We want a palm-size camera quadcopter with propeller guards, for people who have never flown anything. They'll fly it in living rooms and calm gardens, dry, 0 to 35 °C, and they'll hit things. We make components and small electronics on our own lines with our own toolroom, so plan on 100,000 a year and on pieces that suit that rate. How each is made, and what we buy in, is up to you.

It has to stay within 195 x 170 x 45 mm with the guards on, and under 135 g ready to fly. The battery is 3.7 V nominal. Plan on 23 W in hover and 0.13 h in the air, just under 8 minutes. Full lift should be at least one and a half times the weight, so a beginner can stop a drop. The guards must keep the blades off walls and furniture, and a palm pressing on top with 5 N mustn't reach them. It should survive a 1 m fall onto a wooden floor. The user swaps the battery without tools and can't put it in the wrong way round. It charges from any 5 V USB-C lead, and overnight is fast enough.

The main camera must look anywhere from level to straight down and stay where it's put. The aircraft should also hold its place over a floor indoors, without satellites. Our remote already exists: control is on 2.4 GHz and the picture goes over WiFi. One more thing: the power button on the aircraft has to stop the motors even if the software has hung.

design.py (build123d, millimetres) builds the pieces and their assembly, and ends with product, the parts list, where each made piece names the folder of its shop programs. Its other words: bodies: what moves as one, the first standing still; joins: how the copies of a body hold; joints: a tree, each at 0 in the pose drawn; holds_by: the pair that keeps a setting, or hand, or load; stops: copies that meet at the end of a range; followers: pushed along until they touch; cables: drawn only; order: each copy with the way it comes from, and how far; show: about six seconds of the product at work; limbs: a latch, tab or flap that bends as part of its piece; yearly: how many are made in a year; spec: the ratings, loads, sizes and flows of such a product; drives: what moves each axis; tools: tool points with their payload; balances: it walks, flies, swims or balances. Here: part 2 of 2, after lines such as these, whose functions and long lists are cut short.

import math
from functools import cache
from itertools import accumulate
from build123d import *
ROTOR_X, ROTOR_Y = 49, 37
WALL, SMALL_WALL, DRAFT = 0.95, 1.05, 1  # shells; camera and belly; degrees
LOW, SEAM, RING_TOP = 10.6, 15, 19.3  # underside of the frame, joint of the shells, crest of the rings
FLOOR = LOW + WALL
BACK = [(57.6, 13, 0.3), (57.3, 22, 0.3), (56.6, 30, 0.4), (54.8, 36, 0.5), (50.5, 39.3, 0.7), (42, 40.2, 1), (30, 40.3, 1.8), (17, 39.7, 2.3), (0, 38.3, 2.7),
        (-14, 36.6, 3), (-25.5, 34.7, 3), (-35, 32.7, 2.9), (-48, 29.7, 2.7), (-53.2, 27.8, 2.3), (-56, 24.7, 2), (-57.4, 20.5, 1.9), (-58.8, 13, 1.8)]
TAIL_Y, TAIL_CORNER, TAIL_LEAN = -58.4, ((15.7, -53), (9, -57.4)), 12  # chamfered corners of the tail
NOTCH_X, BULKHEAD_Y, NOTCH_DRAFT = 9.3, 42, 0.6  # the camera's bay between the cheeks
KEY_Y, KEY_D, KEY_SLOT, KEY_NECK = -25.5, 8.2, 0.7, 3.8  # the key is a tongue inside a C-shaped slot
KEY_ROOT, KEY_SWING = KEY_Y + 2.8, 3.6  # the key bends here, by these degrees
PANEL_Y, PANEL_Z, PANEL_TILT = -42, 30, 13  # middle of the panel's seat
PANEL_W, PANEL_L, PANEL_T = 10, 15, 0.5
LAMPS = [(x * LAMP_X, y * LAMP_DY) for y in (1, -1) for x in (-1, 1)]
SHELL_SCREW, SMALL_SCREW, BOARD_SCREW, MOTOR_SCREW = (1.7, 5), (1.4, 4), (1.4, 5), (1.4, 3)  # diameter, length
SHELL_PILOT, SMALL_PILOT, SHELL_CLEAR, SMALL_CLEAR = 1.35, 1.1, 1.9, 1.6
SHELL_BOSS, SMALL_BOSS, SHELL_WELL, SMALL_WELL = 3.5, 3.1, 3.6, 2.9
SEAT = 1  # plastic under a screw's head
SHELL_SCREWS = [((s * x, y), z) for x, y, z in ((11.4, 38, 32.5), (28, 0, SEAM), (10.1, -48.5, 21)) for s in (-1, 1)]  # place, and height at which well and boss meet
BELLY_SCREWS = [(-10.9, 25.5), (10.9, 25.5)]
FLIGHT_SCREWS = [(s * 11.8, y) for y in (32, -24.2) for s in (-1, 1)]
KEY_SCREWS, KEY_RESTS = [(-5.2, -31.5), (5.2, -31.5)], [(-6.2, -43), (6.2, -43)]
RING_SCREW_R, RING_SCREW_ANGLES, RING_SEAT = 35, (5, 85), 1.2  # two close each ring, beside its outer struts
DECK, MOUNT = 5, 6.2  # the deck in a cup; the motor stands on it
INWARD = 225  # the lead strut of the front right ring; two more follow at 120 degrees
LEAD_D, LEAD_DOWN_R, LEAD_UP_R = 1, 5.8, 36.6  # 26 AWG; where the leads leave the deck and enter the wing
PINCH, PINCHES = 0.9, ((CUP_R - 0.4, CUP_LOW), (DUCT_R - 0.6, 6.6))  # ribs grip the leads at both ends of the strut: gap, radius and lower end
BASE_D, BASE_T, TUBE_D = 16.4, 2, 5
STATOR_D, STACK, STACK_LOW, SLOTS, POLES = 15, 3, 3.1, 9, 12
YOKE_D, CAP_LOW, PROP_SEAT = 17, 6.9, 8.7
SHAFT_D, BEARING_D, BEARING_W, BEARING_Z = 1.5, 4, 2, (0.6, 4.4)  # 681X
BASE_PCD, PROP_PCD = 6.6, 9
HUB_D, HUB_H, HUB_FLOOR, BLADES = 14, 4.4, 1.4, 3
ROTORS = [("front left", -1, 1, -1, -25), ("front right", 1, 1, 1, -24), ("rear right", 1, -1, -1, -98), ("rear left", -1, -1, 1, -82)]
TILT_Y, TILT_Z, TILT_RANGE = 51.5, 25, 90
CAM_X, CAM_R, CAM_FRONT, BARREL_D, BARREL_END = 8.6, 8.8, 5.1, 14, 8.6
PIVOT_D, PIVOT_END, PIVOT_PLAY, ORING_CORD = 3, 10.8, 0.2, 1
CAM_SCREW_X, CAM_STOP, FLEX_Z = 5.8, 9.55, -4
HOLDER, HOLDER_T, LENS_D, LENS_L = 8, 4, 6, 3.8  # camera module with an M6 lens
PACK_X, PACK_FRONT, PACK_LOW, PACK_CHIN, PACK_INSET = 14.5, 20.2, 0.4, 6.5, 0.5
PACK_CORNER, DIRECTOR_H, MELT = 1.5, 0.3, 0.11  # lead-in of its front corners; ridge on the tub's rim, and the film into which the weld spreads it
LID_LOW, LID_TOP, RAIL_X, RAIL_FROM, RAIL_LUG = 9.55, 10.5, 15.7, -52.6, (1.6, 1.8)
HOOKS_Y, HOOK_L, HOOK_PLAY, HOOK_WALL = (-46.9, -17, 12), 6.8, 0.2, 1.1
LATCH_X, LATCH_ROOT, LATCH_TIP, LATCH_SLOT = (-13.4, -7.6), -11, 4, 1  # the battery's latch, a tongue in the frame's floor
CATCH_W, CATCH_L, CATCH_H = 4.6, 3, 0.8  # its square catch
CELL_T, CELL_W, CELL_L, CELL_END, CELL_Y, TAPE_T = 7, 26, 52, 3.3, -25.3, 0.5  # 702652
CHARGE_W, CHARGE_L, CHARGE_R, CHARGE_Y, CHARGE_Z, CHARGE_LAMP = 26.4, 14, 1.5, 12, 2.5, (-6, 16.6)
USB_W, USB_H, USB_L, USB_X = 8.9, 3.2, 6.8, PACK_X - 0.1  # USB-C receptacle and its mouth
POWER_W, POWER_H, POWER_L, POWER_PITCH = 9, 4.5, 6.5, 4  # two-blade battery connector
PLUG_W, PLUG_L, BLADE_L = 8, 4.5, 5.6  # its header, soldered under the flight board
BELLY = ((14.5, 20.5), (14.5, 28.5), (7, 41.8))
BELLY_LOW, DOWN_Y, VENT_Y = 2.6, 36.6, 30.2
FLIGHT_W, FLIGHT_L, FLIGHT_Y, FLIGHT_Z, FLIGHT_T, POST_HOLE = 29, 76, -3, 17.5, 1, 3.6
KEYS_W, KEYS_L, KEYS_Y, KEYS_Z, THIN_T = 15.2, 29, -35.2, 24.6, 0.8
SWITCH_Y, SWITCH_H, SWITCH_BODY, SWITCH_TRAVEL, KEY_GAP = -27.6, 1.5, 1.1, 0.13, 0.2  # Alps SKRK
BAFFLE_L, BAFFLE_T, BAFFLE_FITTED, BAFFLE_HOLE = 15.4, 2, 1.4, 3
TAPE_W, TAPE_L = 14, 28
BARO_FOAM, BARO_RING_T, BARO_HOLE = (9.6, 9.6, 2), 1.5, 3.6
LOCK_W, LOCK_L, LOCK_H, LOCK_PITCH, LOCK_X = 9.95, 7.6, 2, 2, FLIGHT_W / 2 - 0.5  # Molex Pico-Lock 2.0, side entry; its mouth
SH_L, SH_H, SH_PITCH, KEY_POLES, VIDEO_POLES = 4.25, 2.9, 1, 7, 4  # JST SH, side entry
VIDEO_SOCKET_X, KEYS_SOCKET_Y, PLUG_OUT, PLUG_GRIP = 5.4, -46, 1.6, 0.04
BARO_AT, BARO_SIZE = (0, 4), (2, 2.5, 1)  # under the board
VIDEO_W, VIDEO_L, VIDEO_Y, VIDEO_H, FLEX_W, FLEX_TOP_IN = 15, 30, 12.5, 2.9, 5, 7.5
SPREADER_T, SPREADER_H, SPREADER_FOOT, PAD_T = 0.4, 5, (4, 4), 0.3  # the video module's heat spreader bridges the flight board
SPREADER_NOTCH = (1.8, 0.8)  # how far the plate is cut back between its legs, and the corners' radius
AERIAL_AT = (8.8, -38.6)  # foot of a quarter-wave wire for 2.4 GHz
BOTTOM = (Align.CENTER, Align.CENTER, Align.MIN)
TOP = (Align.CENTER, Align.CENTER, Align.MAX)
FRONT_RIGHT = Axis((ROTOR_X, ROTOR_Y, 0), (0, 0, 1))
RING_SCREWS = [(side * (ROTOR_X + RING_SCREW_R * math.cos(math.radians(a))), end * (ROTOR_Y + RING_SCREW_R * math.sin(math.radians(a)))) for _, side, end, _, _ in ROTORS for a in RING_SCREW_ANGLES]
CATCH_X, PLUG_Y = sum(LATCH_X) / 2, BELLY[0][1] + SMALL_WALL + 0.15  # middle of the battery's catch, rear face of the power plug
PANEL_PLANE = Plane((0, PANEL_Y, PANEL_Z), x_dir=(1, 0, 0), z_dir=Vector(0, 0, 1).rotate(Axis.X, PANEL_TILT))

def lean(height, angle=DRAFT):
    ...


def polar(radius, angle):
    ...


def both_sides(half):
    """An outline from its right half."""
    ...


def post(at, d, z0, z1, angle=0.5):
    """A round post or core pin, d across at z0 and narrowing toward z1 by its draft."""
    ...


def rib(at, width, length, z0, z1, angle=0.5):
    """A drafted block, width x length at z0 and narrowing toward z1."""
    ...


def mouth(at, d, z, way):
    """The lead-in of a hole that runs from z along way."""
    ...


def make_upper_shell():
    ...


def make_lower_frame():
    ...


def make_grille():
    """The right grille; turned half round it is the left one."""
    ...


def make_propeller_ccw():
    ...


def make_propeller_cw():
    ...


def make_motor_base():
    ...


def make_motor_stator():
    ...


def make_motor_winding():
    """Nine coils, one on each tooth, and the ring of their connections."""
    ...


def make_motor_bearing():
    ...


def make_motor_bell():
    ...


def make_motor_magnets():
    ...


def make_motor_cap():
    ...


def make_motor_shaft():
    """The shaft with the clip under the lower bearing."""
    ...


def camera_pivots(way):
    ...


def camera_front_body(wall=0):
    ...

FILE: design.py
@cache
def make_camera_front():
    screws = [(side * CAM_SCREW_X, 0) for side in (-1, 1)]
    with BuildPart() as front:
        add(camera_front_body())
        add(camera_pivots(1))
        add([rib((side * (CAM_SCREW_X - 0.8), CAM_STOP - 0.7), 1.3, 1.4, 0, CAM_FRONT - 2) for side in (-1, 1)])  # stops for looking straight down
        add(camera_front_body(SMALL_WALL), mode=Mode.SUBTRACT)
        add(post((0, 0), LENS_D + 2.4, HOLDER_T + 0.05, BARREL_END - 0.5, -DRAFT))  # seat of the module
        with BuildSketch():  # screw bosses; their flats key the module
            with Locations(*((x * 1.04, y) for x, y in screws)):
                RectangleRounded(2 * (CAM_SCREW_X * 1.04 - HOLDER / 2) - 0.1, SMALL_BOSS + 1, 0.5)
        add(extrude(amount=BARREL_END, taper=-0.5, mode=Mode.PRIVATE) & camera_front_body(SMALL_WALL / 2))
        add([post(at, SMALL_PILOT, 0, SMALL_SCREW[1] - 0.3, 0) for at in screws] + [mouth(at, SMALL_PILOT, -0.05, 1) for at in screws], mode=Mode.SUBTRACT)
        add(post((0, 0), LENS_D + 0.25, HOLDER_T, BARREL_END, 0.6), mode=Mode.SUBTRACT)
        add(post((0, 0), LENS_D + 2.4, BARREL_END, BARREL_END - 0.6, 60), mode=Mode.SUBTRACT)  # lens hood
    return front.part


@cache
def camera_back_body(wall=0):
    with BuildPart() as body:
        Cylinder(CAM_R - wall, 4 * CAM_X, rotation=(0, 90, 0))
        add(rib((0, 0), 2 * (CAM_X - wall), 4 * CAM_R, 0, -2 * CAM_R, DRAFT), mode=Mode.INTERSECT)
        fillet([edge for edge in body.edges() if edge.center().Z < -1], 2.6 - wall)
    return body.part


@cache
def make_camera_back():
    screws = [(side * CAM_SCREW_X, 0) for side in (-1, 1)]
    with BuildPart() as back:
        add(camera_back_body())
        add(camera_pivots(-1))
        add([rib((side * (CAM_SCREW_X - 0.8), -4), 1.3, 3, -4, -CAM_STOP - 0.05, DRAFT) for side in (-1, 1)])  # stops for looking level
        add(camera_back_body(SMALL_WALL), mode=Mode.SUBTRACT)
        add([post(at, SMALL_WELL + 2 * SMALL_WALL, 0, -CAM_R, -0.6) & camera_back_body(SMALL_WALL / 2) for at in screws])  # screw wells, which shut the module in
        add([post(at, SMALL_WELL, -SEAT, -CAM_R, -0.6) for at in screws] + [post(at, SMALL_CLEAR, 0, -CAM_R, 0) for at in screws], mode=Mode.SUBTRACT)
        with BuildSketch():  # way for the flex
            with Locations((0, -FLEX_Z)):
                SlotOverall(5.6, 1.4)
        extrude(amount=-CAM_R, mode=Mode.SUBTRACT)
    return back.part


def make_camera_module():
    with BuildPart() as module:
        Box(HOLDER, HOLDER, HOLDER_T, align=BOTTOM)
        Cylinder(LENS_D / 2, HOLDER_T + LENS_L, align=BOTTOM)
        chamfer(module.edges().sort_by(Axis.Z)[-1], 0.3)
        add(post((0, 0), LENS_D - 1.6, HOLDER_T + LENS_L, HOLDER_T + LENS_L - 0.6, 60), mode=Mode.SUBTRACT)
    return module.part


def make_friction_ring():
    with BuildPart() as ring:
        Torus((PIVOT_D + ORING_CORD) / 2, ORING_CORD / 2)
    return ring.part


# ---------------------------------------------------------------- battery pack and belly cover

PACK_FLOOR = PACK_LOW + WALL
CHARGE_TOP = CHARGE_Z + THIN_T
BELLY_FLOOR = BELLY_LOW + SMALL_WALL
POWER_Z = CHARGE_TOP + POWER_H / 2
BOARD_POSTS = [(side * (CHARGE_W / 2 - 1.8), CHARGE_Y + end * (CHARGE_L / 2 - 1.2)) for side in (-1, 1) for end in (-1, 1)]


def pack_plan(wall=0):
    """The pack seen from above; its tail follows the frame's."""
    (_, y0), (x1, y1) = TAIL_CORNER
    with BuildSketch() as plan:
        with BuildLine():
            outline = Polyline(*both_sides([(x1 - 0.2, y1 + PACK_INSET), (PACK_X, y0 - 0.2), (PACK_X, PACK_FRONT - PACK_CORNER), (PACK_X - PACK_CORNER, PACK_FRONT)]))
            ThreePointArc(outline @ 1, (0, TAIL_Y + PACK_INSET), outline @ 0)
        make_face()
        if wall:
            offset(amount=-wall, kind=Kind.INTERSECTION)
    return plan.sketch


@cache
def pack_body(wall=0):
    with BuildPart() as body:
        extrude(Pos(Z=LID_LOW) * pack_plan(wall), PACK_LOW + wall - LID_LOW, dir=(0, 0, 1), taper=DRAFT)
        split(bisect_by=Plane((0, TAIL_Y + PACK_INSET + PACK_CHIN, PACK_LOW), z_dir=(0, 1, 1.1)).offset(wall))  # the tail's underside slopes
        fillet([edge for edge in body.edges() if edge.bounding_box().max.Z < LID_LOW - 1 and edge.center().Y < PACK_FRONT - 2], 1.8 - wall)
    return body.part


def pack_notches(grow=0):
    """Notches for the power socket in front and the USB-C socket at the right; the lid's tongues close them from above."""
    return [rib((0, PACK_FRONT - 0.5), POWER_W + 0.3 + 2 * grow, 3, CHARGE_TOP - 0.1 - grow, LID_LOW + 0.1, -DRAFT), rib((PACK_X - 0.5, CHARGE_Y), 3, USB_W + 0.3 + 2 * grow, CHARGE_TOP - 0.1 - grow, LID_LOW + 0.1, -DRAFT)]


def energy_director():
    """The 90 degree ridge that is moulded on the middle of the tub's rim, and that the weld melts flat."""
    with BuildPart() as ridge:
        foot = WALL / 2 - DIRECTOR_H - 0.03
        extrude(Pos(Z=LID_LOW - MELT) * pack_plan(foot), DIRECTOR_H, dir=(0, 0, 1), taper=45)
        extrude(Pos(Z=LID_LOW - MELT) * pack_plan(WALL - foot), DIRECTOR_H, dir=(0, 0, 1), taper=-45, mode=Mode.SUBTRACT)
        add([Pos(Z=1) * notch for notch in pack_notches(0.2)], mode=Mode.SUBTRACT)
    return ridge.part


@cache
def make_battery_tub():
    with BuildPart() as tub:
        add(pack_body())
        add(pack_body(WALL), mode=Mode.SUBTRACT)
        add([rib((x + math.copysign(0.8, x), y), 3.2, 1, PACK_FLOOR - 0.1, CHARGE_Z, DRAFT) for x, y in BOARD_POSTS])  # ledges under the charge board
        add(rib((0, CHARGE_Y - CHARGE_L / 2 - 0.6), 2 * PACK_X - 2, 1, PACK_FLOOR - 0.1, CHARGE_TOP, DRAFT))  # rib between cell and board
        add(pack_notches(), mode=Mode.SUBTRACT)
        add(post(CHARGE_LAMP, 2.2, PACK_LOW, PACK_FLOOR, DRAFT), mode=Mode.SUBTRACT)  # window of the charge lamp
    return tub.part


def tub_as_moulded():
    with BuildPart() as tub:
        add(make_battery_tub())
        split(bisect_by=Plane.XY.offset(LID_LOW - MELT), keep=Keep.BOTTOM)
        add(energy_director())
    return tub.part


@cache
def make_battery_lid():
    with BuildPart() as lid:
        with BuildSketch(Plane.XY.offset(LID_LOW)):
            add(pack_plan())
            # rails with a lead-in in front, and lugs at the tail that keep the pack from going in the wrong way round
            lug_x, lug_y = RAIL_X + RAIL_LUG[0], RAIL_FROM + RAIL_LUG[1]
            Polygon(*both_sides([(lug_x, RAIL_FROM), (lug_x, lug_y), (RAIL_X, lug_y), (RAIL_X, PACK_FRONT - PACK_CORNER - 3), (PACK_X - 0.1, PACK_FRONT - PACK_CORNER - 0.1)]), align=None)
            with Locations((CATCH_X, LATCH_TIP + HOOK_PLAY)):  # the frame's catch drops in here
                Rectangle(CATCH_W + 0.6, CATCH_L + 2 * HOOK_PLAY, align=(Align.CENTER, Align.MAX), mode=Mode.SUBTRACT)
        extrude(amount=LID_TOP - LID_LOW)
        add(rib((0, PACK_FRONT - 0.55), POWER_W + 0.3, 1.1, LID_LOW, CHARGE_TOP + POWER_H + 0.05, DRAFT))
        add(rib((PACK_X - 0.55, CHARGE_Y), 1.1, USB_W + 0.3, LID_LOW, CHARGE_TOP + USB_H + 0.05, DRAFT))
        add([post(at, 1.8, LID_LOW, CHARGE_TOP + 0.1, DRAFT) for at in BOARD_POSTS])  # posts that shut the board in and stay clear of it in the weld
        lugs = ((7.5, PACK_FRONT - WALL - 0.95), (7, TAIL_CORNER[1][1] + 2))
        add([post((side * x, y), 1.8, LID_LOW, LID_LOW - 1.2, 10) for side in (-1, 1) for x, y in lugs])  # lugs that locate the lid
    return lid.part


def make_cell():
    with BuildPart() as cell:
        Box(CELL_W, CELL_L, CELL_T, align=BOTTOM)
        fillet(cell.edges().filter_by(Axis.Y), 0.3 * CELL_T)
        fillet(cell.faces().sort_by(Axis.Y)[0].edges(), 0.8)
    return cell.part


def make_cell_protection():
    with BuildPart() as board:
        with Locations((0, (CELL_L + CELL_END) / 2, CELL_T / 2)):
            Box(CELL_W - 3, CELL_END, 3.6)
        fillet(board.faces().sort_by(Axis.Y)[-1].edges(), 0.5)
    return board.part


@cache
def belly_body(wall=0):
    with BuildPart() as body:
        with BuildSketch(Plane.XY.offset(LOW)) as plan:
            Polygon(*both_sides(BELLY), align=None)
            if wall:
                offset(amount=-wall, kind=Kind.INTERSECTION)
            fillet(plan.vertices().filter_by(lambda v: v.Y > BELLY[0][1] + 3), 3 - wall)
        extrude(amount=BELLY_LOW + wall - LOW, taper=DRAFT)
        fillet([edge for edge in body.edges().group_by(Axis.Z)[0] if edge.center().Y > BELLY[0][1] + 2], 1.8 - wall)
    return body.part


def belly_notch(grow=0):
    return rib((0, BELLY[0][1] + 0.5), POWER_PITCH + 2 + 2 * grow, 2, BELLY_FLOOR + 0.3 - grow, LOW + 0.1, -DRAFT)


@cache
def make_belly_cover():
    with BuildPart() as cover:
        add(belly_body())
        add(belly_body(SMALL_WALL), mode=Mode.SUBTRACT)
        add([post(at, SHELL_WELL + 2 * SMALL_WALL, LOW, BELLY_LOW, -0.6) & belly_body(SMALL_WALL / 2) for at in BELLY_SCREWS])
        add([post(at, SHELL_WELL, LOW - SEAT, BELLY_LOW, -0.6) for at in BELLY_SCREWS] + [post(at, SHELL_CLEAR, LOW, BELLY_LOW, 0) for at in BELLY_SCREWS], mode=Mode.SUBTRACT)
        # seat and side ribs of the downward camera
        add(post((0, DOWN_Y), LENS_D + 2.4, BELLY_FLOOR - 0.1, LOW - HOLDER_T - 0.05, DRAFT))
        add([rib((side * (HOLDER / 2 + 0.6), DOWN_Y - 1), 1.1, 3, BELLY_FLOOR - 0.1, LOW - 2) for side in (-1, 1)])
        add(post((0, DOWN_Y), LENS_D + 0.25, LOW, BELLY_LOW, 0.5), mode=Mode.SUBTRACT)
        # pocket of the power plug, and the notch for its blades
        add([rib((side * (PLUG_W / 2 - 1), PLUG_Y + PLUG_L + 1.25), 1.2, 2.4, BELLY_FLOOR - 0.1, LOW - 2) for side in (-1, 1)])
        add([rib((side * (PLUG_W / 2 + 0.6), PLUG_Y + 1), 1.1, 3, BELLY_FLOOR - 0.1, LOW - 2) for side in (-1, 1)])
        add(belly_notch(), mode=Mode.SUBTRACT)
        with BuildSketch(Plane.XY.offset(BELLY_LOW)):  # vents
            with Locations((0, VENT_Y)), GridLocations(2.4, 1, 5, 1):
                SlotOverall(2.8, 1.1, rotation=90)
        extrude(amount=SMALL_WALL, mode=Mode.SUBTRACT)
    return cover.part


# ---------------------------------------------------------------- boards, films and foams


def board(width, length, thickness, holes=(), hole_d=SMALL_CLEAR, corner=1):
    with BuildPart() as bare:
        with BuildSketch():
            RectangleRounded(width, length, corner)
            for at in holes:
                with Locations(at):
                    Circle(hole_d / 2, mode=Mode.SUBTRACT)
        extrude(amount=thickness)
    return bare.part


def make_flight_board():
    with BuildPart() as bare:
        add(board(FLIGHT_W, FLIGHT_L, FLIGHT_T, [(x, y - FLIGHT_Y) for x, y in FLIGHT_SCREWS]))
        with Locations(*((x, y - FLIGHT_Y) for x, y in KEY_SCREWS)):  # the key board's posts pass through and locate it
            Hole(POST_HOLE / 2)
    return bare.part


def make_key_board():
    return board(KEYS_W, KEYS_L, THIN_T, [(x, y - KEYS_Y) for x, y in KEY_SCREWS])


def make_charge_board():
    return board(CHARGE_W, CHARGE_L, THIN_T, corner=CHARGE_R)


def make_icon_panel():
    return board(PANEL_W, PANEL_L, PANEL_T)


def make_light_baffle():
    return board(KEYS_W, BAFFLE_L, BAFFLE_T, LAMPS, BAFFLE_HOLE)


def make_mounting_tape():
    return board(TAPE_W, TAPE_L, TAPE_T)


def make_barometer_foam():
    return board(*BARO_FOAM)


def make_barometer_ring():
    return board(*BARO_FOAM[:2], BARO_RING_T, [(0, 0)], BARO_HOLE)


def make_thermal_pad():
    return board(VIDEO_W - 1, VIDEO_L - 2, PAD_T)


def spreader_line():
    """The middle of the spreader's sheet from the side: rear foot, leg, plate, leg, front foot."""
    rear, front, half = FLIGHT_SCREWS[2][1], FLIGHT_SCREWS[0][1], SPREADER_FOOT[1] / 2
    low, high, leg = SPREADER_T / 2, SPREADER_H - SPREADER_T / 2, half + 1.5 * SPREADER_T
    return [(rear - half, low), (rear + leg, low), (rear + leg, high), (front - leg, high), (front - leg, low), (front + half, low)]


def make_heat_spreader():
    """A plate on four legs, whose feet lie under the flight board's screws."""
    line, x = spreader_line(), FLIGHT_SCREWS[1][0]
    with BuildPart() as spreader:
        with BuildSketch(Plane.YZ):
            with BuildLine():
                FilletPolyline(*line, radius=1.5 * SPREADER_T)
            trace(line_width=SPREADER_T)
        extrude(amount=x + SPREADER_FOOT[0] / 2, both=True)
        with BuildSketch():
            for (y, _), way in ((line[2], -1), (line[3], 1)):
                with Locations((0, y + way * (5 - SPREADER_NOTCH[0]))):
                    RectangleRounded(2 * x - SPREADER_FOOT[0], 10, SPREADER_NOTCH[1])
            with Locations(*FLIGHT_SCREWS):
                Circle(SMALL_CLEAR / 2)
        extrude(amount=SPREADER_H, mode=Mode.SUBTRACT)
    return spreader.part


# ---------------------------------------------------------------- other bought parts


def make_barometer():
    with BuildPart() as chip:
        Box(*BARO_SIZE, align=BOTTOM)
    return chip.part


def make_key_switch():
    with BuildPart() as switch:
        Box(3.9, 2.9, SWITCH_BODY, align=BOTTOM)
        chamfer(switch.edges().filter_by(Axis.Z), 0.2)
        with Locations((0, 0, SWITCH_BODY)):
            Cylinder(0.95, 2 * SWITCH_TRAVEL, align=TOP, mode=Mode.SUBTRACT)
    return switch.part


def make_key_stem():
    with BuildPart() as stem:
        with Locations((0, 0, SWITCH_H)):
            Cylinder(0.9, SWITCH_H - SWITCH_BODY + SWITCH_TRAVEL, align=TOP)
    return stem.part


def make_video_module():
    with BuildPart() as module:
        Box(VIDEO_W, VIDEO_L, THIN_T, align=BOTTOM)
        with Locations((0, 0, THIN_T)):
            with Locations((0, -4.5)):
                Box(VIDEO_W - 2, VIDEO_L - 11, VIDEO_H - THIN_T - 0.3, align=BOTTOM)  # shield
            with Locations((0, VIDEO_L / 2 - 1.6)):
                Box(FLEX_W + 1.6, 3.2, 1.2, align=BOTTOM)  # socket for the lower camera's flex, from the front
            with Locations((0, FLEX_TOP_IN)):
                Box(FLEX_W + 1.6, 2.6, VIDEO_H - THIN_T, align=BOTTOM)  # and for the front camera's, from above
            with Locations((VIDEO_SOCKET_X, VIDEO_L / 2 - 2)):
                Box(VIDEO_POLES * SH_PITCH, 4, VIDEO_H - THIN_T, align=BOTTOM)  # its supply and serial lead
    return module.part


def socket(width, length, height):
    """A side-entry socket, its mouth at y = 0 facing +y, with a keyway."""
    with BuildPart() as body:
        Box(width, length, height, align=(Align.CENTER, Align.MAX, Align.MIN))
        with Locations((0, 0, 0.5)):
            Box(width - 1.2, length - 1.6, height - 1, align=(Align.CENTER, Align.MAX, Align.MIN), mode=Mode.SUBTRACT)
            Box(1.6, length - 1.6, height, align=(Align.CENTER, Align.MAX, Align.MIN), mode=Mode.SUBTRACT)
    return body.part


def plug(width, length, height):
    """The keyed plug for that socket, in the socket's coordinates."""
    with BuildPart() as body:
        with Locations((0, 1.6 - length, 0.5)):
            Box(width - 1.2 + PLUG_GRIP, length - 1.6 + PLUG_OUT, height - 1, align=(Align.CENTER, Align.MIN, Align.MIN))
            Box(1.4, length - 1.6, height - 0.5, align=(Align.CENTER, Align.MIN, Align.MIN))
        with Locations((0, PLUG_OUT, 0.5)):
            Box(width, 0.7, height - 1, align=(Align.CENTER, Align.MAX, Align.MIN))
    return body.part


def make_motor_socket():
    return socket(LOCK_W, LOCK_L, LOCK_H)


def make_motor_plug():
    return plug(LOCK_W, LOCK_L, LOCK_H)


def make_key_socket():
    return socket(KEY_POLES * SH_PITCH + 2, SH_L, SH_H)


def make_key_plug():
    return plug(KEY_POLES * SH_PITCH + 2, SH_L, SH_H)


def make_video_socket():
    return socket(VIDEO_POLES * SH_PITCH + 2, SH_L, SH_H)


def make_video_plug():
    return plug(VIDEO_POLES * SH_PITCH + 2, SH_L, SH_H)


def make_usb_socket():
    with BuildPart() as usb:
        with BuildSketch(Plane.XZ):
            with Locations((0, USB_H / 2)):
                SlotOverall(USB_W, USB_H)
        extrude(amount=USB_L)
        with BuildSketch(Plane.XZ):
            with Locations((0, USB_H / 2)):
                SlotOverall(8.34, 2.56)  # USB Type-C mouth and tongue
                Rectangle(6.7, 0.7, mode=Mode.SUBTRACT)
        extrude(amount=6.2, mode=Mode.SUBTRACT)
    return usb.part


def make_power_socket():
    with BuildPart() as body:
        Box(POWER_W, POWER_L, POWER_H, align=(Align.CENTER, Align.MAX, Align.MIN))
        with Locations((0, 0, POWER_H / 2)), GridLocations(POWER_PITCH, 1, 2, 1):
            Box(0.6, 10, 3, mode=Mode.SUBTRACT)
    return body.part


def make_power_plug():
    with BuildPart() as body:
        with Locations((0, 0, 0.2)):
            Box(PLUG_W, PLUG_L, FLIGHT_Z - BELLY_FLOOR - 0.2, align=(Align.CENTER, Align.MIN, Align.MIN))
        chamfer(body.edges().group_by(Axis.Z)[0], 0.4)
        with Locations((0, 0.5, POWER_Z - BELLY_FLOOR)), GridLocations(POWER_PITCH, 1, 2, 1):
            Box(0.6, BLADE_L + 0.5, 2.6, align=(Align.CENTER, Align.MAX, Align.CENTER))
        chamfer(body.edges().filter_by(Axis.Z).group_by(Axis.Y)[0], 0.2)
    return body.part


def pan_screw(d, length, head_d, head_h, point):
    with BuildPart() as screw:
        with BuildSketch(Plane.XZ):
            Polygon((0, -length), (max(d / 2 - point / 1.9, 0.15), -length), (d / 2, point - length), (d / 2, 0), (head_d / 2, 0), (head_d / 2, 0.55 * head_h), (0.35 * head_d, head_h), (0, head_h), align=None)
        revolve(axis=Axis.Z)
        with Locations((0, 0, head_h)), PolarLocations(0, 2, angular_range=180):
            Box(0.55 * head_d, 0.15 * head_d, 0.6 * head_h, align=TOP, mode=Mode.SUBTRACT)
    return screw.part


def make_shell_screw():
    return pan_screw(*SHELL_SCREW, 3.2, 1.4, 1.4)


def make_small_screw():
    return pan_screw(*SMALL_SCREW, 2.7, 1.15, 1.1)


def make_board_screw():
    return pan_screw(*BOARD_SCREW, 2.7, 1.15, 1.1)


def make_motor_screw():
    return pan_screw(*MOTOR_SCREW, 2.5, 0.8, 0.2)


# ---------------------------------------------------------------- places

OVER = Rot(Y=180)
STATORS = [Pos(side * ROTOR_X, end * ROTOR_Y, MOUNT) * Rot(Z=math.degrees(math.atan2(-end, -side))) for _, side, end, _, _ in ROTORS]
BELLS = [Pos(side * ROTOR_X, end * ROTOR_Y, MOUNT) * Rot(Z=phase) for _, side, end, _, phase in ROTORS]
CAMERA = Pos(0, TILT_Y, TILT_Z) * Rot(X=-90)
FLIGHT_TOP, FLIGHT_REAR, FLIGHT_FRONT, KEYS_TOP = FLIGHT_Z + FLIGHT_T, FLIGHT_Y - FLIGHT_L / 2, FLIGHT_Y + FLIGHT_L / 2, KEYS_Z + THIN_T
MOTOR_SOCKETS = [Pos(side * LOCK_X, 0, FLIGHT_Z + (1 + end) * FLIGHT_T / 2) * Rot(Z=-side * 90) * Rot(Y=90 - end * 90) for _, side, end, _, _ in ROTORS]  # the rear motors' under the board
KEY_SOCKETS = [Pos(0, y, z) * Rot(X=180) for y, z in ((FLIGHT_REAR + 0.5, FLIGHT_Z), (KEYS_SOCKET_Y, KEYS_Z))]  # under their boards, open to the tail
VIDEO_SOCKET = Pos(VIDEO_SOCKET_X, FLIGHT_FRONT - 0.5, FLIGHT_TOP)
CELL_Z, VIDEO_Z = PACK_FLOOR + TAPE_T, FLIGHT_TOP + SPREADER_H + PAD_T
RING_X = (CAM_X + NOTCH_X + lean(TILT_Z - SEAM, NOTCH_DRAFT)) / 2

if __name__ == "__main__":
    grille, ccw, cw, module, o_ring = make_grille(), make_propeller_ccw(), make_propeller_cw(), make_camera_module(), make_friction_ring()
    base, stator, winding, bearing = make_motor_base(), make_motor_stator(), make_motor_winding(), make_motor_bearing()
    bell, magnets, cap, shaft = make_motor_bell(), make_motor_magnets(), make_motor_cap(), make_motor_shaft()
    shell_screw, small_screw, board_screw, motor_screw = make_shell_screw(), make_small_screw(), make_board_screw(), make_motor_screw()
    motor_socket, motor_plug, key_socket, key_plug = make_motor_socket(), make_motor_plug(), make_key_socket(), make_key_plug()
    assembly = Compound(children=[
        Pos() * make_lower_frame(),  # Lower frame-1
        Pos() * make_upper_shell(),  # Upper shell-1
        *[Rot(Z=turn) * grille for turn in (0, 180)],  # Grille
        PANEL_PLANE.location * make_icon_panel(),  # Icon panel-1
        *[place * base for place in STATORS],  # Motor base
        *[place * stator for place in STATORS],  # Motor stator
        *[place * winding for place in STATORS],  # Motor winding
        *[place * Pos(Z=z) * bearing for place in STATORS for z in BEARING_Z],  # Motor bearing
        *[place * bell for place in BELLS],  # Motor bell
        *[place * magnets for place in BELLS],  # Motor magnets
        *[place * cap for place in BELLS],  # Motor cap
        *[place * shaft for place in BELLS],  # Motor shaft
        *[place * Pos(polar(BASE_PCD / 2, turn)) * Pos(Z=DECK - MOUNT) * OVER * motor_screw for place in STATORS for turn in (60, 180, 300)],  # Motor screw
        *[place * Pos(Z=PROP_SEAT) * cw for place in BELLS[0::2]],  # Propeller CW
        *[place * Pos(Z=PROP_SEAT) * ccw for place in BELLS[1::2]],  # Propeller CCW
        *[place * Pos(0, way * PROP_PCD / 2, PROP_SEAT + HUB_FLOOR) * motor_screw for place in BELLS for way in (-1, 1)],  # Propeller screw
        CAMERA * make_camera_front(),  # Camera front-1
        CAMERA * make_camera_back(),  # Camera back-1
        CAMERA * module,  # Camera module-1
        Pos(0, DOWN_Y, LOW - 0.05) * OVER * module,  # Camera module-2
        *[Pos(side * RING_X, TILT_Y, TILT_Z) * Rot(Y=90) * o_ring for side in (-1, 1)],  # Friction ring
        *[CAMERA * Pos(side * CAM_SCREW_X, 0, -SEAT) * OVER * small_screw for side in (-1, 1)],  # Camera screw
        Pos(0, FLIGHT_Y, FLIGHT_Z) * make_flight_board(),  # Flight board-1
        Pos(*BARO_AT, FLIGHT_Z) * OVER * make_barometer(),  # Barometer-1
        Pos(*BARO_AT, FLIGHT_Z) * OVER * make_barometer_ring(),  # Barometer ring-1
        Pos(*BARO_AT, FLIGHT_Z - BARO_RING_T) * OVER * make_barometer_foam(),  # Barometer foam-1
        *[place * motor_socket for place in MOTOR_SOCKETS],  # Motor socket
        *[place * motor_plug for place in MOTOR_SOCKETS],  # Motor plug
        *[place * key_socket for place in KEY_SOCKETS],  # Key socket
        *[place * key_plug for place in KEY_SOCKETS],  # Key plug
        VIDEO_SOCKET * make_video_socket(),  # Video socket-1
        VIDEO_SOCKET * make_video_plug(),  # Video plug-1
        Pos(0, VIDEO_Y, VIDEO_Z) * make_video_module(),  # Video module-1
        Pos(Z=FLIGHT_TOP) * make_heat_spreader(),  # Heat spreader-1

        Pos(0, VIDEO_Y, FLIGHT_TOP + SPREADER_H) * make_thermal_pad(),  # Thermal pad-1
        Pos(0, CELL_Y, PACK_FLOOR) * make_mounting_tape(),  # Mounting tape-1
        Pos(0, KEYS_Y, KEYS_Z) * make_key_board(),  # Key board-1
        Pos(0, SWITCH_Y, KEYS_TOP) * make_key_switch(),  # Key switch-1
        Pos(0, SWITCH_Y, KEYS_TOP) * make_key_stem(),  # Key stem-1
        Pos(0, PANEL_Y, KEYS_TOP) * make_light_baffle(),  # Light baffle-1
        *[Pos(*at, FLIGHT_TOP + SPREADER_T) * board_screw for at in FLIGHT_SCREWS],  # Board screw
        *[Pos(*at, KEYS_TOP) * board_screw for at in KEY_SCREWS],  # Board screw
        *[Pos(*at, SEAM - RING_SEAT) * OVER * small_screw for at in RING_SCREWS],  # Ring screw
        *[Pos(*at, z - SEAT) * OVER * shell_screw for at, z in SHELL_SCREWS],  # Shell screw
        *[Pos(*at, LOW - SEAT) * OVER * shell_screw for at in BELLY_SCREWS],  # Shell screw
        Pos() * make_belly_cover(),  # Belly cover-1
        Pos(0, PLUG_Y, BELLY_FLOOR) * make_power_plug(),  # Power plug-1
        Pos() * make_battery_tub(),  # Battery tub-1
        Pos() * make_battery_lid(),  # Battery lid-1
        Pos(0, CELL_Y, CELL_Z) * make_cell(),  # Cell-1
        Pos(0, CELL_Y, CELL_Z) * make_cell_protection(),  # Cell protection-1
        Pos(0, CHARGE_Y, CHARGE_Z) * make_charge_board(),  # Charge board-1
        Pos(0, PACK_FRONT, CHARGE_TOP) * make_power_socket(),  # Power socket-1
        Pos(USB_X, CHARGE_Y, CHARGE_TOP) * Rot(Z=-90) * make_usb_socket(),  # USB socket-1
    ])



def lead(d, finish, *points):
    """Each point: place, heading, and the body if it isn't the airframe."""
    return {"d": d, "finish": finish, "through": [[body[0] if body else "airframe", list(at), list(way)] for at, way, *body in points]}


def motor_lead(side, end, k):
    """Down through the deck, between the ribs at both ends of the lead strut, under which it sags, up into the wing and to its plug; k is -1, 0 or 1."""
    out, up, step = polar(1, INWARD), Vector(0, 0, 1), k * LEAD_D
    (cup, at_cup), (ring, at_ring) = ((r, low + 1.6 * LEAD_D + step) for r, low in PINCHES)
    on_strut = [(LEAD_DOWN_R + step, MOUNT + 2.4, -up), (LEAD_DOWN_R + step, DECK + 0.6, -up), (cup, at_cup, out), (16, 3 + step, out), (24, 4.2 + step, out + up * 0.4),
                (ring, at_ring, out + up * 0.25), (LEAD_UP_R - step, FLOOR, up + out * 0.2), (LEAD_UP_R + 0.2 - step, FLOOR + 2, up)]
    pin = Vector(LOCK_X + PLUG_OUT, -k * LOCK_PITCH, FLIGHT_Z + FLIGHT_T / 2 + end * (FLIGHT_T + LOCK_H) / 2)
    points = [*((FRONT_RIGHT.position + out * r + up * z, way) for r, z, way in on_strut),
              (Vector(pin.X + 5.5 + step, 5.5, pin.Z), Vector(0, -1, 0)), (pin + (0.5, 0, 0), Vector(-1, 0, 0)), (pin, Vector(-1, 0, 0))]
    return lead(LEAD_D, "black silicone", *(([side * at.X, end * at.Y, at.Z], [side * way.X, end * way.Y, way.Z]) for at, way in points))


def key_lead(k):
    """A loop from board to board, with slack for the upper plug to go in from the tail; k is its pole."""
    x, low, high, turn = k * SH_PITCH, FLIGHT_Z - SH_H / 2, KEYS_Z - SH_H / 2, KEYS_SOCKET_Y - PLUG_OUT - 1
    return lead(0.6, "grey pvc", ((x, FLIGHT_REAR + 0.5 - PLUG_OUT, low), AFT), ((x, turn, low - 2), AFT), ((x, turn - 4.8, (low + high - 2) / 2), UP),
                ((x, turn, high), FORE), ((x, KEYS_SOCKET_Y - PLUG_OUT, high), FORE))


def video_lead(k, colour):
    x, y, low, high = VIDEO_SOCKET_X + k * SH_PITCH, FLIGHT_FRONT - 0.5 + PLUG_OUT, FLIGHT_TOP + SH_H / 2, FLEX_IN_Z + 0.5
    return lead(0.6, colour, ((x, y, low), FORE), ((x, y + 0.6, low), FORE), ((x, y + 3.5, (low + high) / 2), UP), ((x, y, high + 0.5), AFT), ((x, VIDEO_FRONT, high), AFT))


FORE, AFT, UP, DOWN = (0, 1, 0), (0, -1, 0), (0, 0, 1), (0, 0, -1)
VIDEO_FRONT, FLEX_IN_Z = VIDEO_Y + VIDEO_L / 2, VIDEO_Z + THIN_T + 0.6
CELL_FRONT = CELL_Y + CELL_L / 2 + CELL_END
CELL_PADS = {"plus": (2, 9.5), "minus": (-2, 9.5), "thermistor": (-5.5, 7.6)}  # on the charge board

# Rails: CELL, 3.0 to 4.2 V, 6.3 A in hover and 19 A at most: cell leads, charge board, blade socket, and the blade header that is soldered into the flight board.
#            It ends at the main switch and the logic's switch; with those off, only the key's latch chip draws on it, 0.01 mA through a damping resistor.
#        VBAT, the same behind the main switch and a 1 milliohm shunt: the four bridges with their controllers, and the lamps.
#        +5V, 0.3 A of the 0.6 that a boost converter behind the logic's switch gives down to 2.5 V in: the video module and the regulator.
#        +3V3, 50 mA of the regulator's 200: flight controller, inertial chip, barometer, radio and current amplifier.
#        VBUS, 5 V and 0.25 A from the USB-C socket: the charger, which watches the cell's thermistor.
# Each motor: its own bridge of 15 A switches, 9 and 5 milliohms, on the flight board, by three leads and a plug that each carry 2 A rms in hover and 3.8 at full thrust.
#        The flight controller reads the shunt, holds the throttle to 4.6 A a motor, and throws the main switch off if a jammed motor takes more.
#        Commutation is from back-EMF, so there is no encoder, and no brake.
# Video module: +5V and a serial line by a four-pole lead; each camera by a flex. Key and lamps: VBAT, ground and five signals by a seven-pole lead.
# Stop: the power key toggles both switches through the latch chip, with no firmware between, and so cuts the drives; the remote's stop key does it through the controller.
# Heat in hover: 0.3 W in the bridges, 0.6 W in switch, converter and logic, and 1.2 W in the video module, which lies on a spreader of 27 cm2.
#        Air enters from the front ducts and behind the camera, and leaves under the wings and the belly.
cables = [
    *(motor_lead(side, end, k) for _, side, end, _, _ in ROTORS for k in (-1, 0, 1)),
    *(lead(d, colour, ((CELL_PADS[pad][0], CELL_FRONT, CELL_Z + CELL_T / 2 + 0.8), FORE), ((*CELL_PADS[pad], CHARGE_TOP), (0, 0.5, -0.85)))
      for pad, d, colour in (("plus", 1.5, "red silicone"), ("minus", 1.5, "black silicone"), ("thermistor", 0.6, "white pvc"))),
    *(key_lead(k) for k in range(-3, 4)),
    *(video_lead(k, colour) for k, colour in ((-1.5, "white pvc"), (-0.5, "yellow pvc"), (0.5, "black pvc"), (1.5, "red pvc"))),
    # both flexes are FLEX_W wide and stay in the aircraft's middle plane, so that they only bend flatwise
    lead(0.3, "amber film", ((0, TILT_Y, TILT_Z - 2), AFT, "camera"), ((0, TILT_Y - 5, TILT_Z + FLEX_Z), AFT, "camera"), ((0, TILT_Y - CAM_R + 0.3, TILT_Z + FLEX_Z), AFT, "camera"),
         ((0, BULKHEAD_Y - 2, TILT_Z), (0, -0.4, 0.9)), ((0, BULKHEAD_Y - 13, TILT_Z + 11), AFT), ((0, VIDEO_Y + FLEX_TOP_IN, VIDEO_Z + VIDEO_H + 3), DOWN), ((0, VIDEO_Y + FLEX_TOP_IN, VIDEO_Z + VIDEO_H), DOWN)),
    lead(0.3, "amber film", ((0, DOWN_Y + 2, LOW - 0.05), UP), ((0, DOWN_Y + 2, FLOOR + 2), UP), ((0, DOWN_Y, FLIGHT_TOP + 2), (0, -0.3, 1)), ((0, VIDEO_FRONT + 3, FLEX_IN_Z), AFT), ((0, VIDEO_FRONT, FLEX_IN_Z), AFT)),
    # the aerials of radio and video end free under the back
    lead(0.7, "white pvc", ((*AERIAL_AT, FLIGHT_TOP), UP), ((AERIAL_AT[0], AERIAL_AT[1] + 5, KEYS_TOP + 2), (0, 1, 0.3)), ((AERIAL_AT[0], AERIAL_AT[1] + 23, KEYS_TOP + 6), FORE)),
    lead(0.7, "grey pvc", ((-5.5, VIDEO_FRONT - 3, VIDEO_Z + THIN_T), UP), ((-7, VIDEO_FRONT - 9, VIDEO_Z + 10.5), AFT), ((-8, VIDEO_FRONT - 27, VIDEO_Z + 9.5), AFT)),
]

# ---------------------------------------------------------------- product

GREY, BLACK = "#d6d5ce plastic", "#1d1c20 plastic"
MOTOR = "brushless outrunner motor 1503, 9000 KV, 3.7 V 5 A, shaft 1.5"
CELL = "lithium polymer pouch cell 702652, 3.7 V, 1000 mAh, 25 C, with protection board and thermistor"
SWITCH = "tactile switch SKRK 3.9 x 2.9 x 1.5, surface mount, 1 N"
MOTOR_FIXED, MOTOR_TURNING = ("Motor base", "Motor stator", "Motor winding"), ("Motor bell", "Motor magnets", "Motor cap", "Motor shaft")
PROPELLERS = ["Propeller CW-1", "Propeller CCW-1", "Propeller CW-2", "Propeller CCW-2"]


def made(folder, material, finish, **more):
    return {"folder": folder, "material": material, "finish": finish, **more}


def bought(name, material, finish, grams, **more):
    return {"bought": name, "material": material, "finish": finish, "grams": grams, **more}


def tapped(places, low, high):
    return [{"male": False, "d": MOTOR_SCREW[0], "pitch": 0.3, "from": [at.X, at.Y, low], "to": [at.X, at.Y, high]} for at in places]


def copies(name, first, last):
    return [f"{name}-{n}" for n in range(first, last + 1)]


def put(names, way=None, travel=30):
    step = {"put": [names] if isinstance(names, str) else names}
    return {**step, "from": list(way), "travel": travel} if way else step


def motor(n):
    return [*(f"{part}-{n}" for part in MOTOR_FIXED + MOTOR_TURNING), *copies("Motor bearing", 2 * n - 1, 2 * n)]


def spin(turns):
    return {f"{name} rotor": hand * 360 * turns for name, _, _, hand, _ in ROTORS}


SMALL_TAPPING, BOARD_TAPPING, SHELL_TAPPING = ({"bought": f"TAPPING {d}x{length}", "finish": "blackened steel"} for d, length in (SMALL_SCREW, BOARD_SCREW, SHELL_SCREW))
MACHINE_SCREW = bought("pan head screw M1.4 x 3, cross recess, JCIS 10-70, with nylon locking patch", "steel", "blackened steel", 0.06,
                       threads=[{"male": True, "d": MOTOR_SCREW[0], "pitch": 0.3, "from": [0, 0, 0], "to": [0, 0, -MOTOR_SCREW[1]]}])

product = {
    "name": "Mini camera quadcopter with propeller guards",
    "yearly": 100000,
    "pieces": {
        "Lower frame": made("lower_frame", "ABS", GREY),
        "Upper shell": made("upper_shell", "ABS", GREY),
        "Grille": made("grille", "PA6", BLACK),
        "Propeller CW": made("propeller_cw", "PA6", BLACK),
        "Propeller CCW": made("propeller_ccw", "PA6", BLACK),
        "Camera front": made("camera_front", "ABS", BLACK),
        "Camera back": made("camera_back", "ABS", BLACK),
        "Belly cover": made("belly_cover", "ABS", BLACK),
        "Battery tub": made("battery_tub", "ABS", BLACK),
        "Battery lid": made("battery_lid", "ABS", BLACK),
        "Icon panel": made("icon_panel", "PC", BLACK),  # clear film, printed black round its four icons
        "Light baffle": made("light_baffle", "foam", "black foam"),
        "Barometer ring": made("barometer_ring", "foam", "white foam"),
        "Barometer foam": made("barometer_foam", "foam", "black foam"),
        "Heat spreader": made("heat_spreader", "aluminium 5052-H32", "aluminium"),
        "Mounting tape": made("mounting_tape", "foam", "white foam"),
        "Flight board": made("flight_board", "FR4", "green plastic"),
        "Key board": made("key_board", "FR4", "green plastic"),
        "Charge board": made("charge_board", "FR4", "green plastic"),
        "Motor base": bought(MOTOR, "aluminium 6061", "black anodised", 0.8, threads=tapped([polar(BASE_PCD / 2, turn) for turn in (60, 180, 300)], 0, BASE_T)),
        "Motor stator": bought(MOTOR, "silicon steel", "steel", 1.2),
        "Motor winding": bought(MOTOR, "copper", "copper", 0.7),
        "Motor bearing": bought(MOTOR, "bearing steel", "steel", 0.1),
        "Motor bell": bought(MOTOR, "steel", "#d8cbaa nickel", 0.9),
        "Motor magnets": bought(MOTOR, "NdFeB", "nickel", 0.6),
        "Motor cap": bought(MOTOR, "aluminium 6061", "black anodised", 0.6, threads=tapped([polar(PROP_PCD / 2, turn) for turn in (90, 270)], PROP_SEAT, CAP_LOW)),
        "Motor shaft": bought(MOTOR, "stainless steel 420", "steel", 0.2),
        "Motor screw": MACHINE_SCREW,
        "Propeller screw": MACHINE_SCREW,
        "Camera screw": SMALL_TAPPING,
        "Ring screw": SMALL_TAPPING,
        "Board screw": BOARD_TAPPING,
        "Shell screw": SHELL_TAPPING,
        "Friction ring": {"bought": f"ORING {PIVOT_D}x{ORING_CORD}", "material": "rubber NBR", "finish": "black rubber"},
        "Camera module": bought("camera module 8 x 8 with M6 lens and flex", "plastic and glass", "black glass", 0.6),
        "Video module": bought("WiFi video module for two cameras, 5 V 1.2 W, 15 x 30", "FR4 and tinplate", "tin", 2),
        "Thermal pad": bought("thermal pad 14 x 28 x 0.3, 1 W/mK, adhesive on both sides", "filled acrylic tape", "grey plastic", 0.2),
        "Barometer": bought("barometer chip BMP280", "steel", "steel", 0.01),
        "Key switch": bought(SWITCH, "steel and PA6", "steel", 0.04),
        "Key stem": bought(SWITCH, "PA6", "black plastic", 0.01),
        "Motor socket": bought("socket Molex Pico-Lock 2.0, 3 poles, 4.5 A, surface mount", "PA6", "black plastic", 0.2),
        "Motor plug": bought("plug Molex Pico-Lock 2.0, 3 poles, 4.5 A", "PA6", "black plastic", 0.1),
        "Key socket": bought("socket JST SM07B-SRSS, 7 poles", "PA6", "beige plastic", 0.1),
        "Key plug": bought("plug JST SHR-07V, 7 poles", "PBT", "white plastic", 0.05),
        "Video socket": bought("socket JST SM04B-SRSS, 4 poles", "PA6", "beige plastic", 0.08),
        "Video plug": bought("plug JST SHR-04V, 4 poles", "PBT", "white plastic", 0.04),
        "Power plug": bought("battery blade header, 2 poles, 25 A, board mount, 14 high", "PA6 and brass", BLACK, 0.9),
        "Power socket": bought("battery blade socket, 2 poles, 25 A, board mount", "PA6 and brass", BLACK, 0.5),
        "USB socket": bought("USB-C receptacle USB4125, power only, 5 V", "stainless steel", "steel", 0.5),
        "Cell": bought(CELL, "foil pouch, lithium polymer", "silver foil", 20),
        "Cell protection": bought(CELL, "circuit board under polyimide tape", "yellow tape", 0.6),
    },
    "bodies": {
        "airframe": ["Lower frame-1"],
        **{f"{name} propeller": [*(f"{part}-{n}" for part in MOTOR_TURNING), PROPELLERS[n - 1], *copies("Propeller screw", 2 * n - 1, 2 * n)] for n, (name, *_) in enumerate(ROTORS, 1)},
        "camera": ["Camera front-1", "Camera back-1", "Camera module-1", *copies("Camera screw", 1, 2), *copies("Friction ring", 1, 2)],
        "switch stem": ["Key stem-1"],
    },
    "joins": [
        *([grille, "Lower frame-1", "snap"] for grille in copies("Grille", 1, 2)),
        ["Battery lid-1", "Lower frame-1", "snap"],  # the pack slides in six hooks until the square catch drops in; it comes out only while the tab is pressed
        ["Battery lid-1", "Battery tub-1", "weld"],  # ultrasonic, on the tub's energy director
        ["Icon panel-1", "Upper shell-1", "glue"], ["Light baffle-1", "Key board-1", "glue"],  # self-adhesive
        # the ring is double-sided tape round the barometer; the open-cell foam has no adhesive, and lies 0.5 clear of the chip's port
        ["Barometer ring-1", "Flight board-1", "glue"], ["Barometer foam-1", "Barometer ring-1", "glue"],
        ["Thermal pad-1", "Heat spreader-1", "glue"], ["Video module-1", "Thermal pad-1", "glue"], ["Mounting tape-1", "Battery tub-1", "glue"], ["Cell-1", "Mounting tape-1", "glue"],
        ["Cell protection-1", "Cell-1", "glue"],  # comes spot-welded to the cell's tabs and taped down
        *([part, "Flight board-1", "solder"] for part in (*copies("Motor socket", 1, 4), "Key socket-1", "Video socket-1", "Barometer-1", "Power plug-1")),
        ["Key socket-2", "Key board-1", "solder"], ["Key switch-1", "Key board-1", "solder"],
        ["Power socket-1", "Charge board-1", "solder"], ["USB socket-1", "Charge board-1", "solder"],
        # the motor plugs latch and the others hold by friction
        *([f"{kind} plug-{n}", f"{kind} socket-{n}", "press"] for kind, count in (("Motor", 4), ("Key", 2), ("Video", 1)) for n in range(1, count + 1)),
    ],
    "joints": [
        *({"name": f"{name} rotor", "type": "hinge", "on": "airframe", "moves": f"{name} propeller", "at": [side * ROTOR_X, end * ROTOR_Y, MOUNT + STACK_LOW], "axis": [0, 0, 1]} for name, side, end, _, _ in ROTORS),
        {"name": "camera tilt", "type": "hinge", "on": "airframe", "moves": "camera", "at": [0, TILT_Y, TILT_Z], "axis": [-1, 0, 0], "range": [0, TILT_RANGE], "holds_by": ["Friction ring-1", "Upper shell-1"]},
        {"name": "switch", "type": "slide", "on": "airframe", "moves": "switch stem", "at": [0, SWITCH_Y, KEYS_TOP], "axis": [0, 0, -1], "range": [0, SWITCH_TRAVEL]},
    ],
    "limbs": [{"name": "power key", "of": "Upper shell-1", "box": [[-2.2, KEY_Y - 3.45, KEYS_TOP + SWITCH_H], [2.2, KEY_ROOT, BACK[9][1]]],
               "at": [0, KEY_ROOT, BACK[10][1]], "axis": [1, 0, 0], "range": [0, KEY_SWING]}],
    "followers": [{"joint": "switch", "between": ["Key stem-1", "power key"], "toward": -1}],
    "stops": [{"joint": "camera tilt", "at": 0, "between": ["Camera back-1", "Upper shell-1"]}, {"joint": "camera tilt", "at": TILT_RANGE, "between": ["Camera front-1", "Upper shell-1"]}],
    # 9000 rpm/V is 1.06 mN m an ampere: 3 A steady, 5 A at peak, and 30,000 rpm at light load.
    # These blades hover at about 15,000 rpm and 2.4 mN m, the rear ones at 2.6; at the 4.6 A limit they reach 21,000 rpm and 4.6 mN m, and lift twice the weight.
    "drives": [{"joint": f"{name} rotor", "by": [f"Motor stator-{n}", f"Motor bell-{n}"], "rated": 0.003, "peak": 0.005, "speed": 180000, "brake": False} for n, (name, *_) in enumerate(ROTORS, 1)],
    "tools": [{"on": "Camera front-1", "at": [0, TILT_Y + BARREL_END, TILT_Z], "payload_kg": 0}],
    "balances": True,
    "cables": cables,
    "order": [
        put("Lower frame-1"),
        *(put(motor(n), UP) for n in range(1, 5)),  # each motor's plug goes first, down through the deck and up into the wing; its leads are then pressed between the strut's ribs
        put(copies("Motor screw", 1, 12), DOWN, 12),
        {"group": "belly", "steps": [put("Belly cover-1"), put("Camera module-2", UP, 15)]},
        put("@belly", DOWN, 20), put(copies("Shell screw", 7, 8), DOWN, 15),
        {"group": "camera", "steps": [put("Camera front-1"), put("Camera module-1", AFT, 12), put("Camera back-1", AFT, 12), put(copies("Camera screw", 1, 2), AFT, 15),
                                      put("Friction ring-1", (-1, 0, 0), 5), put("Friction ring-2", (1, 0, 0), 5)]},
        put("@camera", UP),
        {"group": "flight board", "steps": [put("Flight board-1"), put([*copies("Motor socket", 1, 2), "Video socket-1"], UP, 10),
                                            put([*copies("Motor socket", 3, 4), "Key socket-1", "Barometer-1", "Power plug-1"], DOWN, 10),
                                            put("Barometer ring-1", DOWN, 10), put("Barometer foam-1", DOWN, 10), put("Key plug-1", AFT, 6)]},
        put("@flight board", UP),
        put(["Motor plug-1", "Motor plug-4"], (-1, 0, 0), 9), put(["Motor plug-2", "Motor plug-3"], (1, 0, 0), 9),
        {"group": "video", "steps": [put("Heat spreader-1"), put("Thermal pad-1", UP, 10), put("Video module-1", UP, 10)]},
        put("@video", UP), put(copies("Board screw", 1, 4), UP, 25), put("Video plug-1", FORE, 4),  # both flexes go into the module now, in open view
        {"group": "key board", "steps": [put("Key board-1"), put(["Key switch-1", "Key stem-1"], UP, 5), put("Light baffle-1", UP, 5), put("Key socket-2", DOWN, 5)]},
        put("@key board", UP, 20), put(copies("Board screw", 5, 6), UP, 15), put("Key plug-2", AFT, 6),
        {"group": "top", "steps": [put("Upper shell-1"), put("Icon panel-1", PANEL_PLANE.z_dir, 10)]},  # no lead goes to it
        put("@top", UP, 35), put(copies("Shell screw", 1, 6), DOWN, 40), put(copies("Ring screw", 1, 8), DOWN, 15),
        put(PROPELLERS, UP, 15), put(copies("Propeller screw", 1, 8), UP, 10),
        put(copies("Grille", 1, 2), UP, 20),
        {"group": "battery", "steps": [
            put("Battery tub-1"), put("Mounting tape-1", UP, 15), put(["Cell-1", "Cell protection-1"], UP, 15),
            {"group": "charge board", "steps": [put("Charge board-1"), put(["Power socket-1", "USB socket-1"], UP, 8)]},
            put("@charge board", UP, 15), put("Battery lid-1", UP, 15)]},
        put("@battery", AFT, 85),
    ],
    "show": [
        {"move": {"power key": KEY_SWING}, "seconds": 0.3},
        {"move": {"power key": 0, **spin(1)}, "seconds": 1},
        {"move": {**spin(4), "camera tilt": TILT_RANGE}, "seconds": 2, "steady": True},
        {"move": {**spin(9), "camera tilt": 0}, "seconds": 3, "steady": True},
    ],
    "spec": {"size": [176, 152, 40], "grams": 110, "volts": 3.7, "watts": 23, "run_hours": 0.13},
}
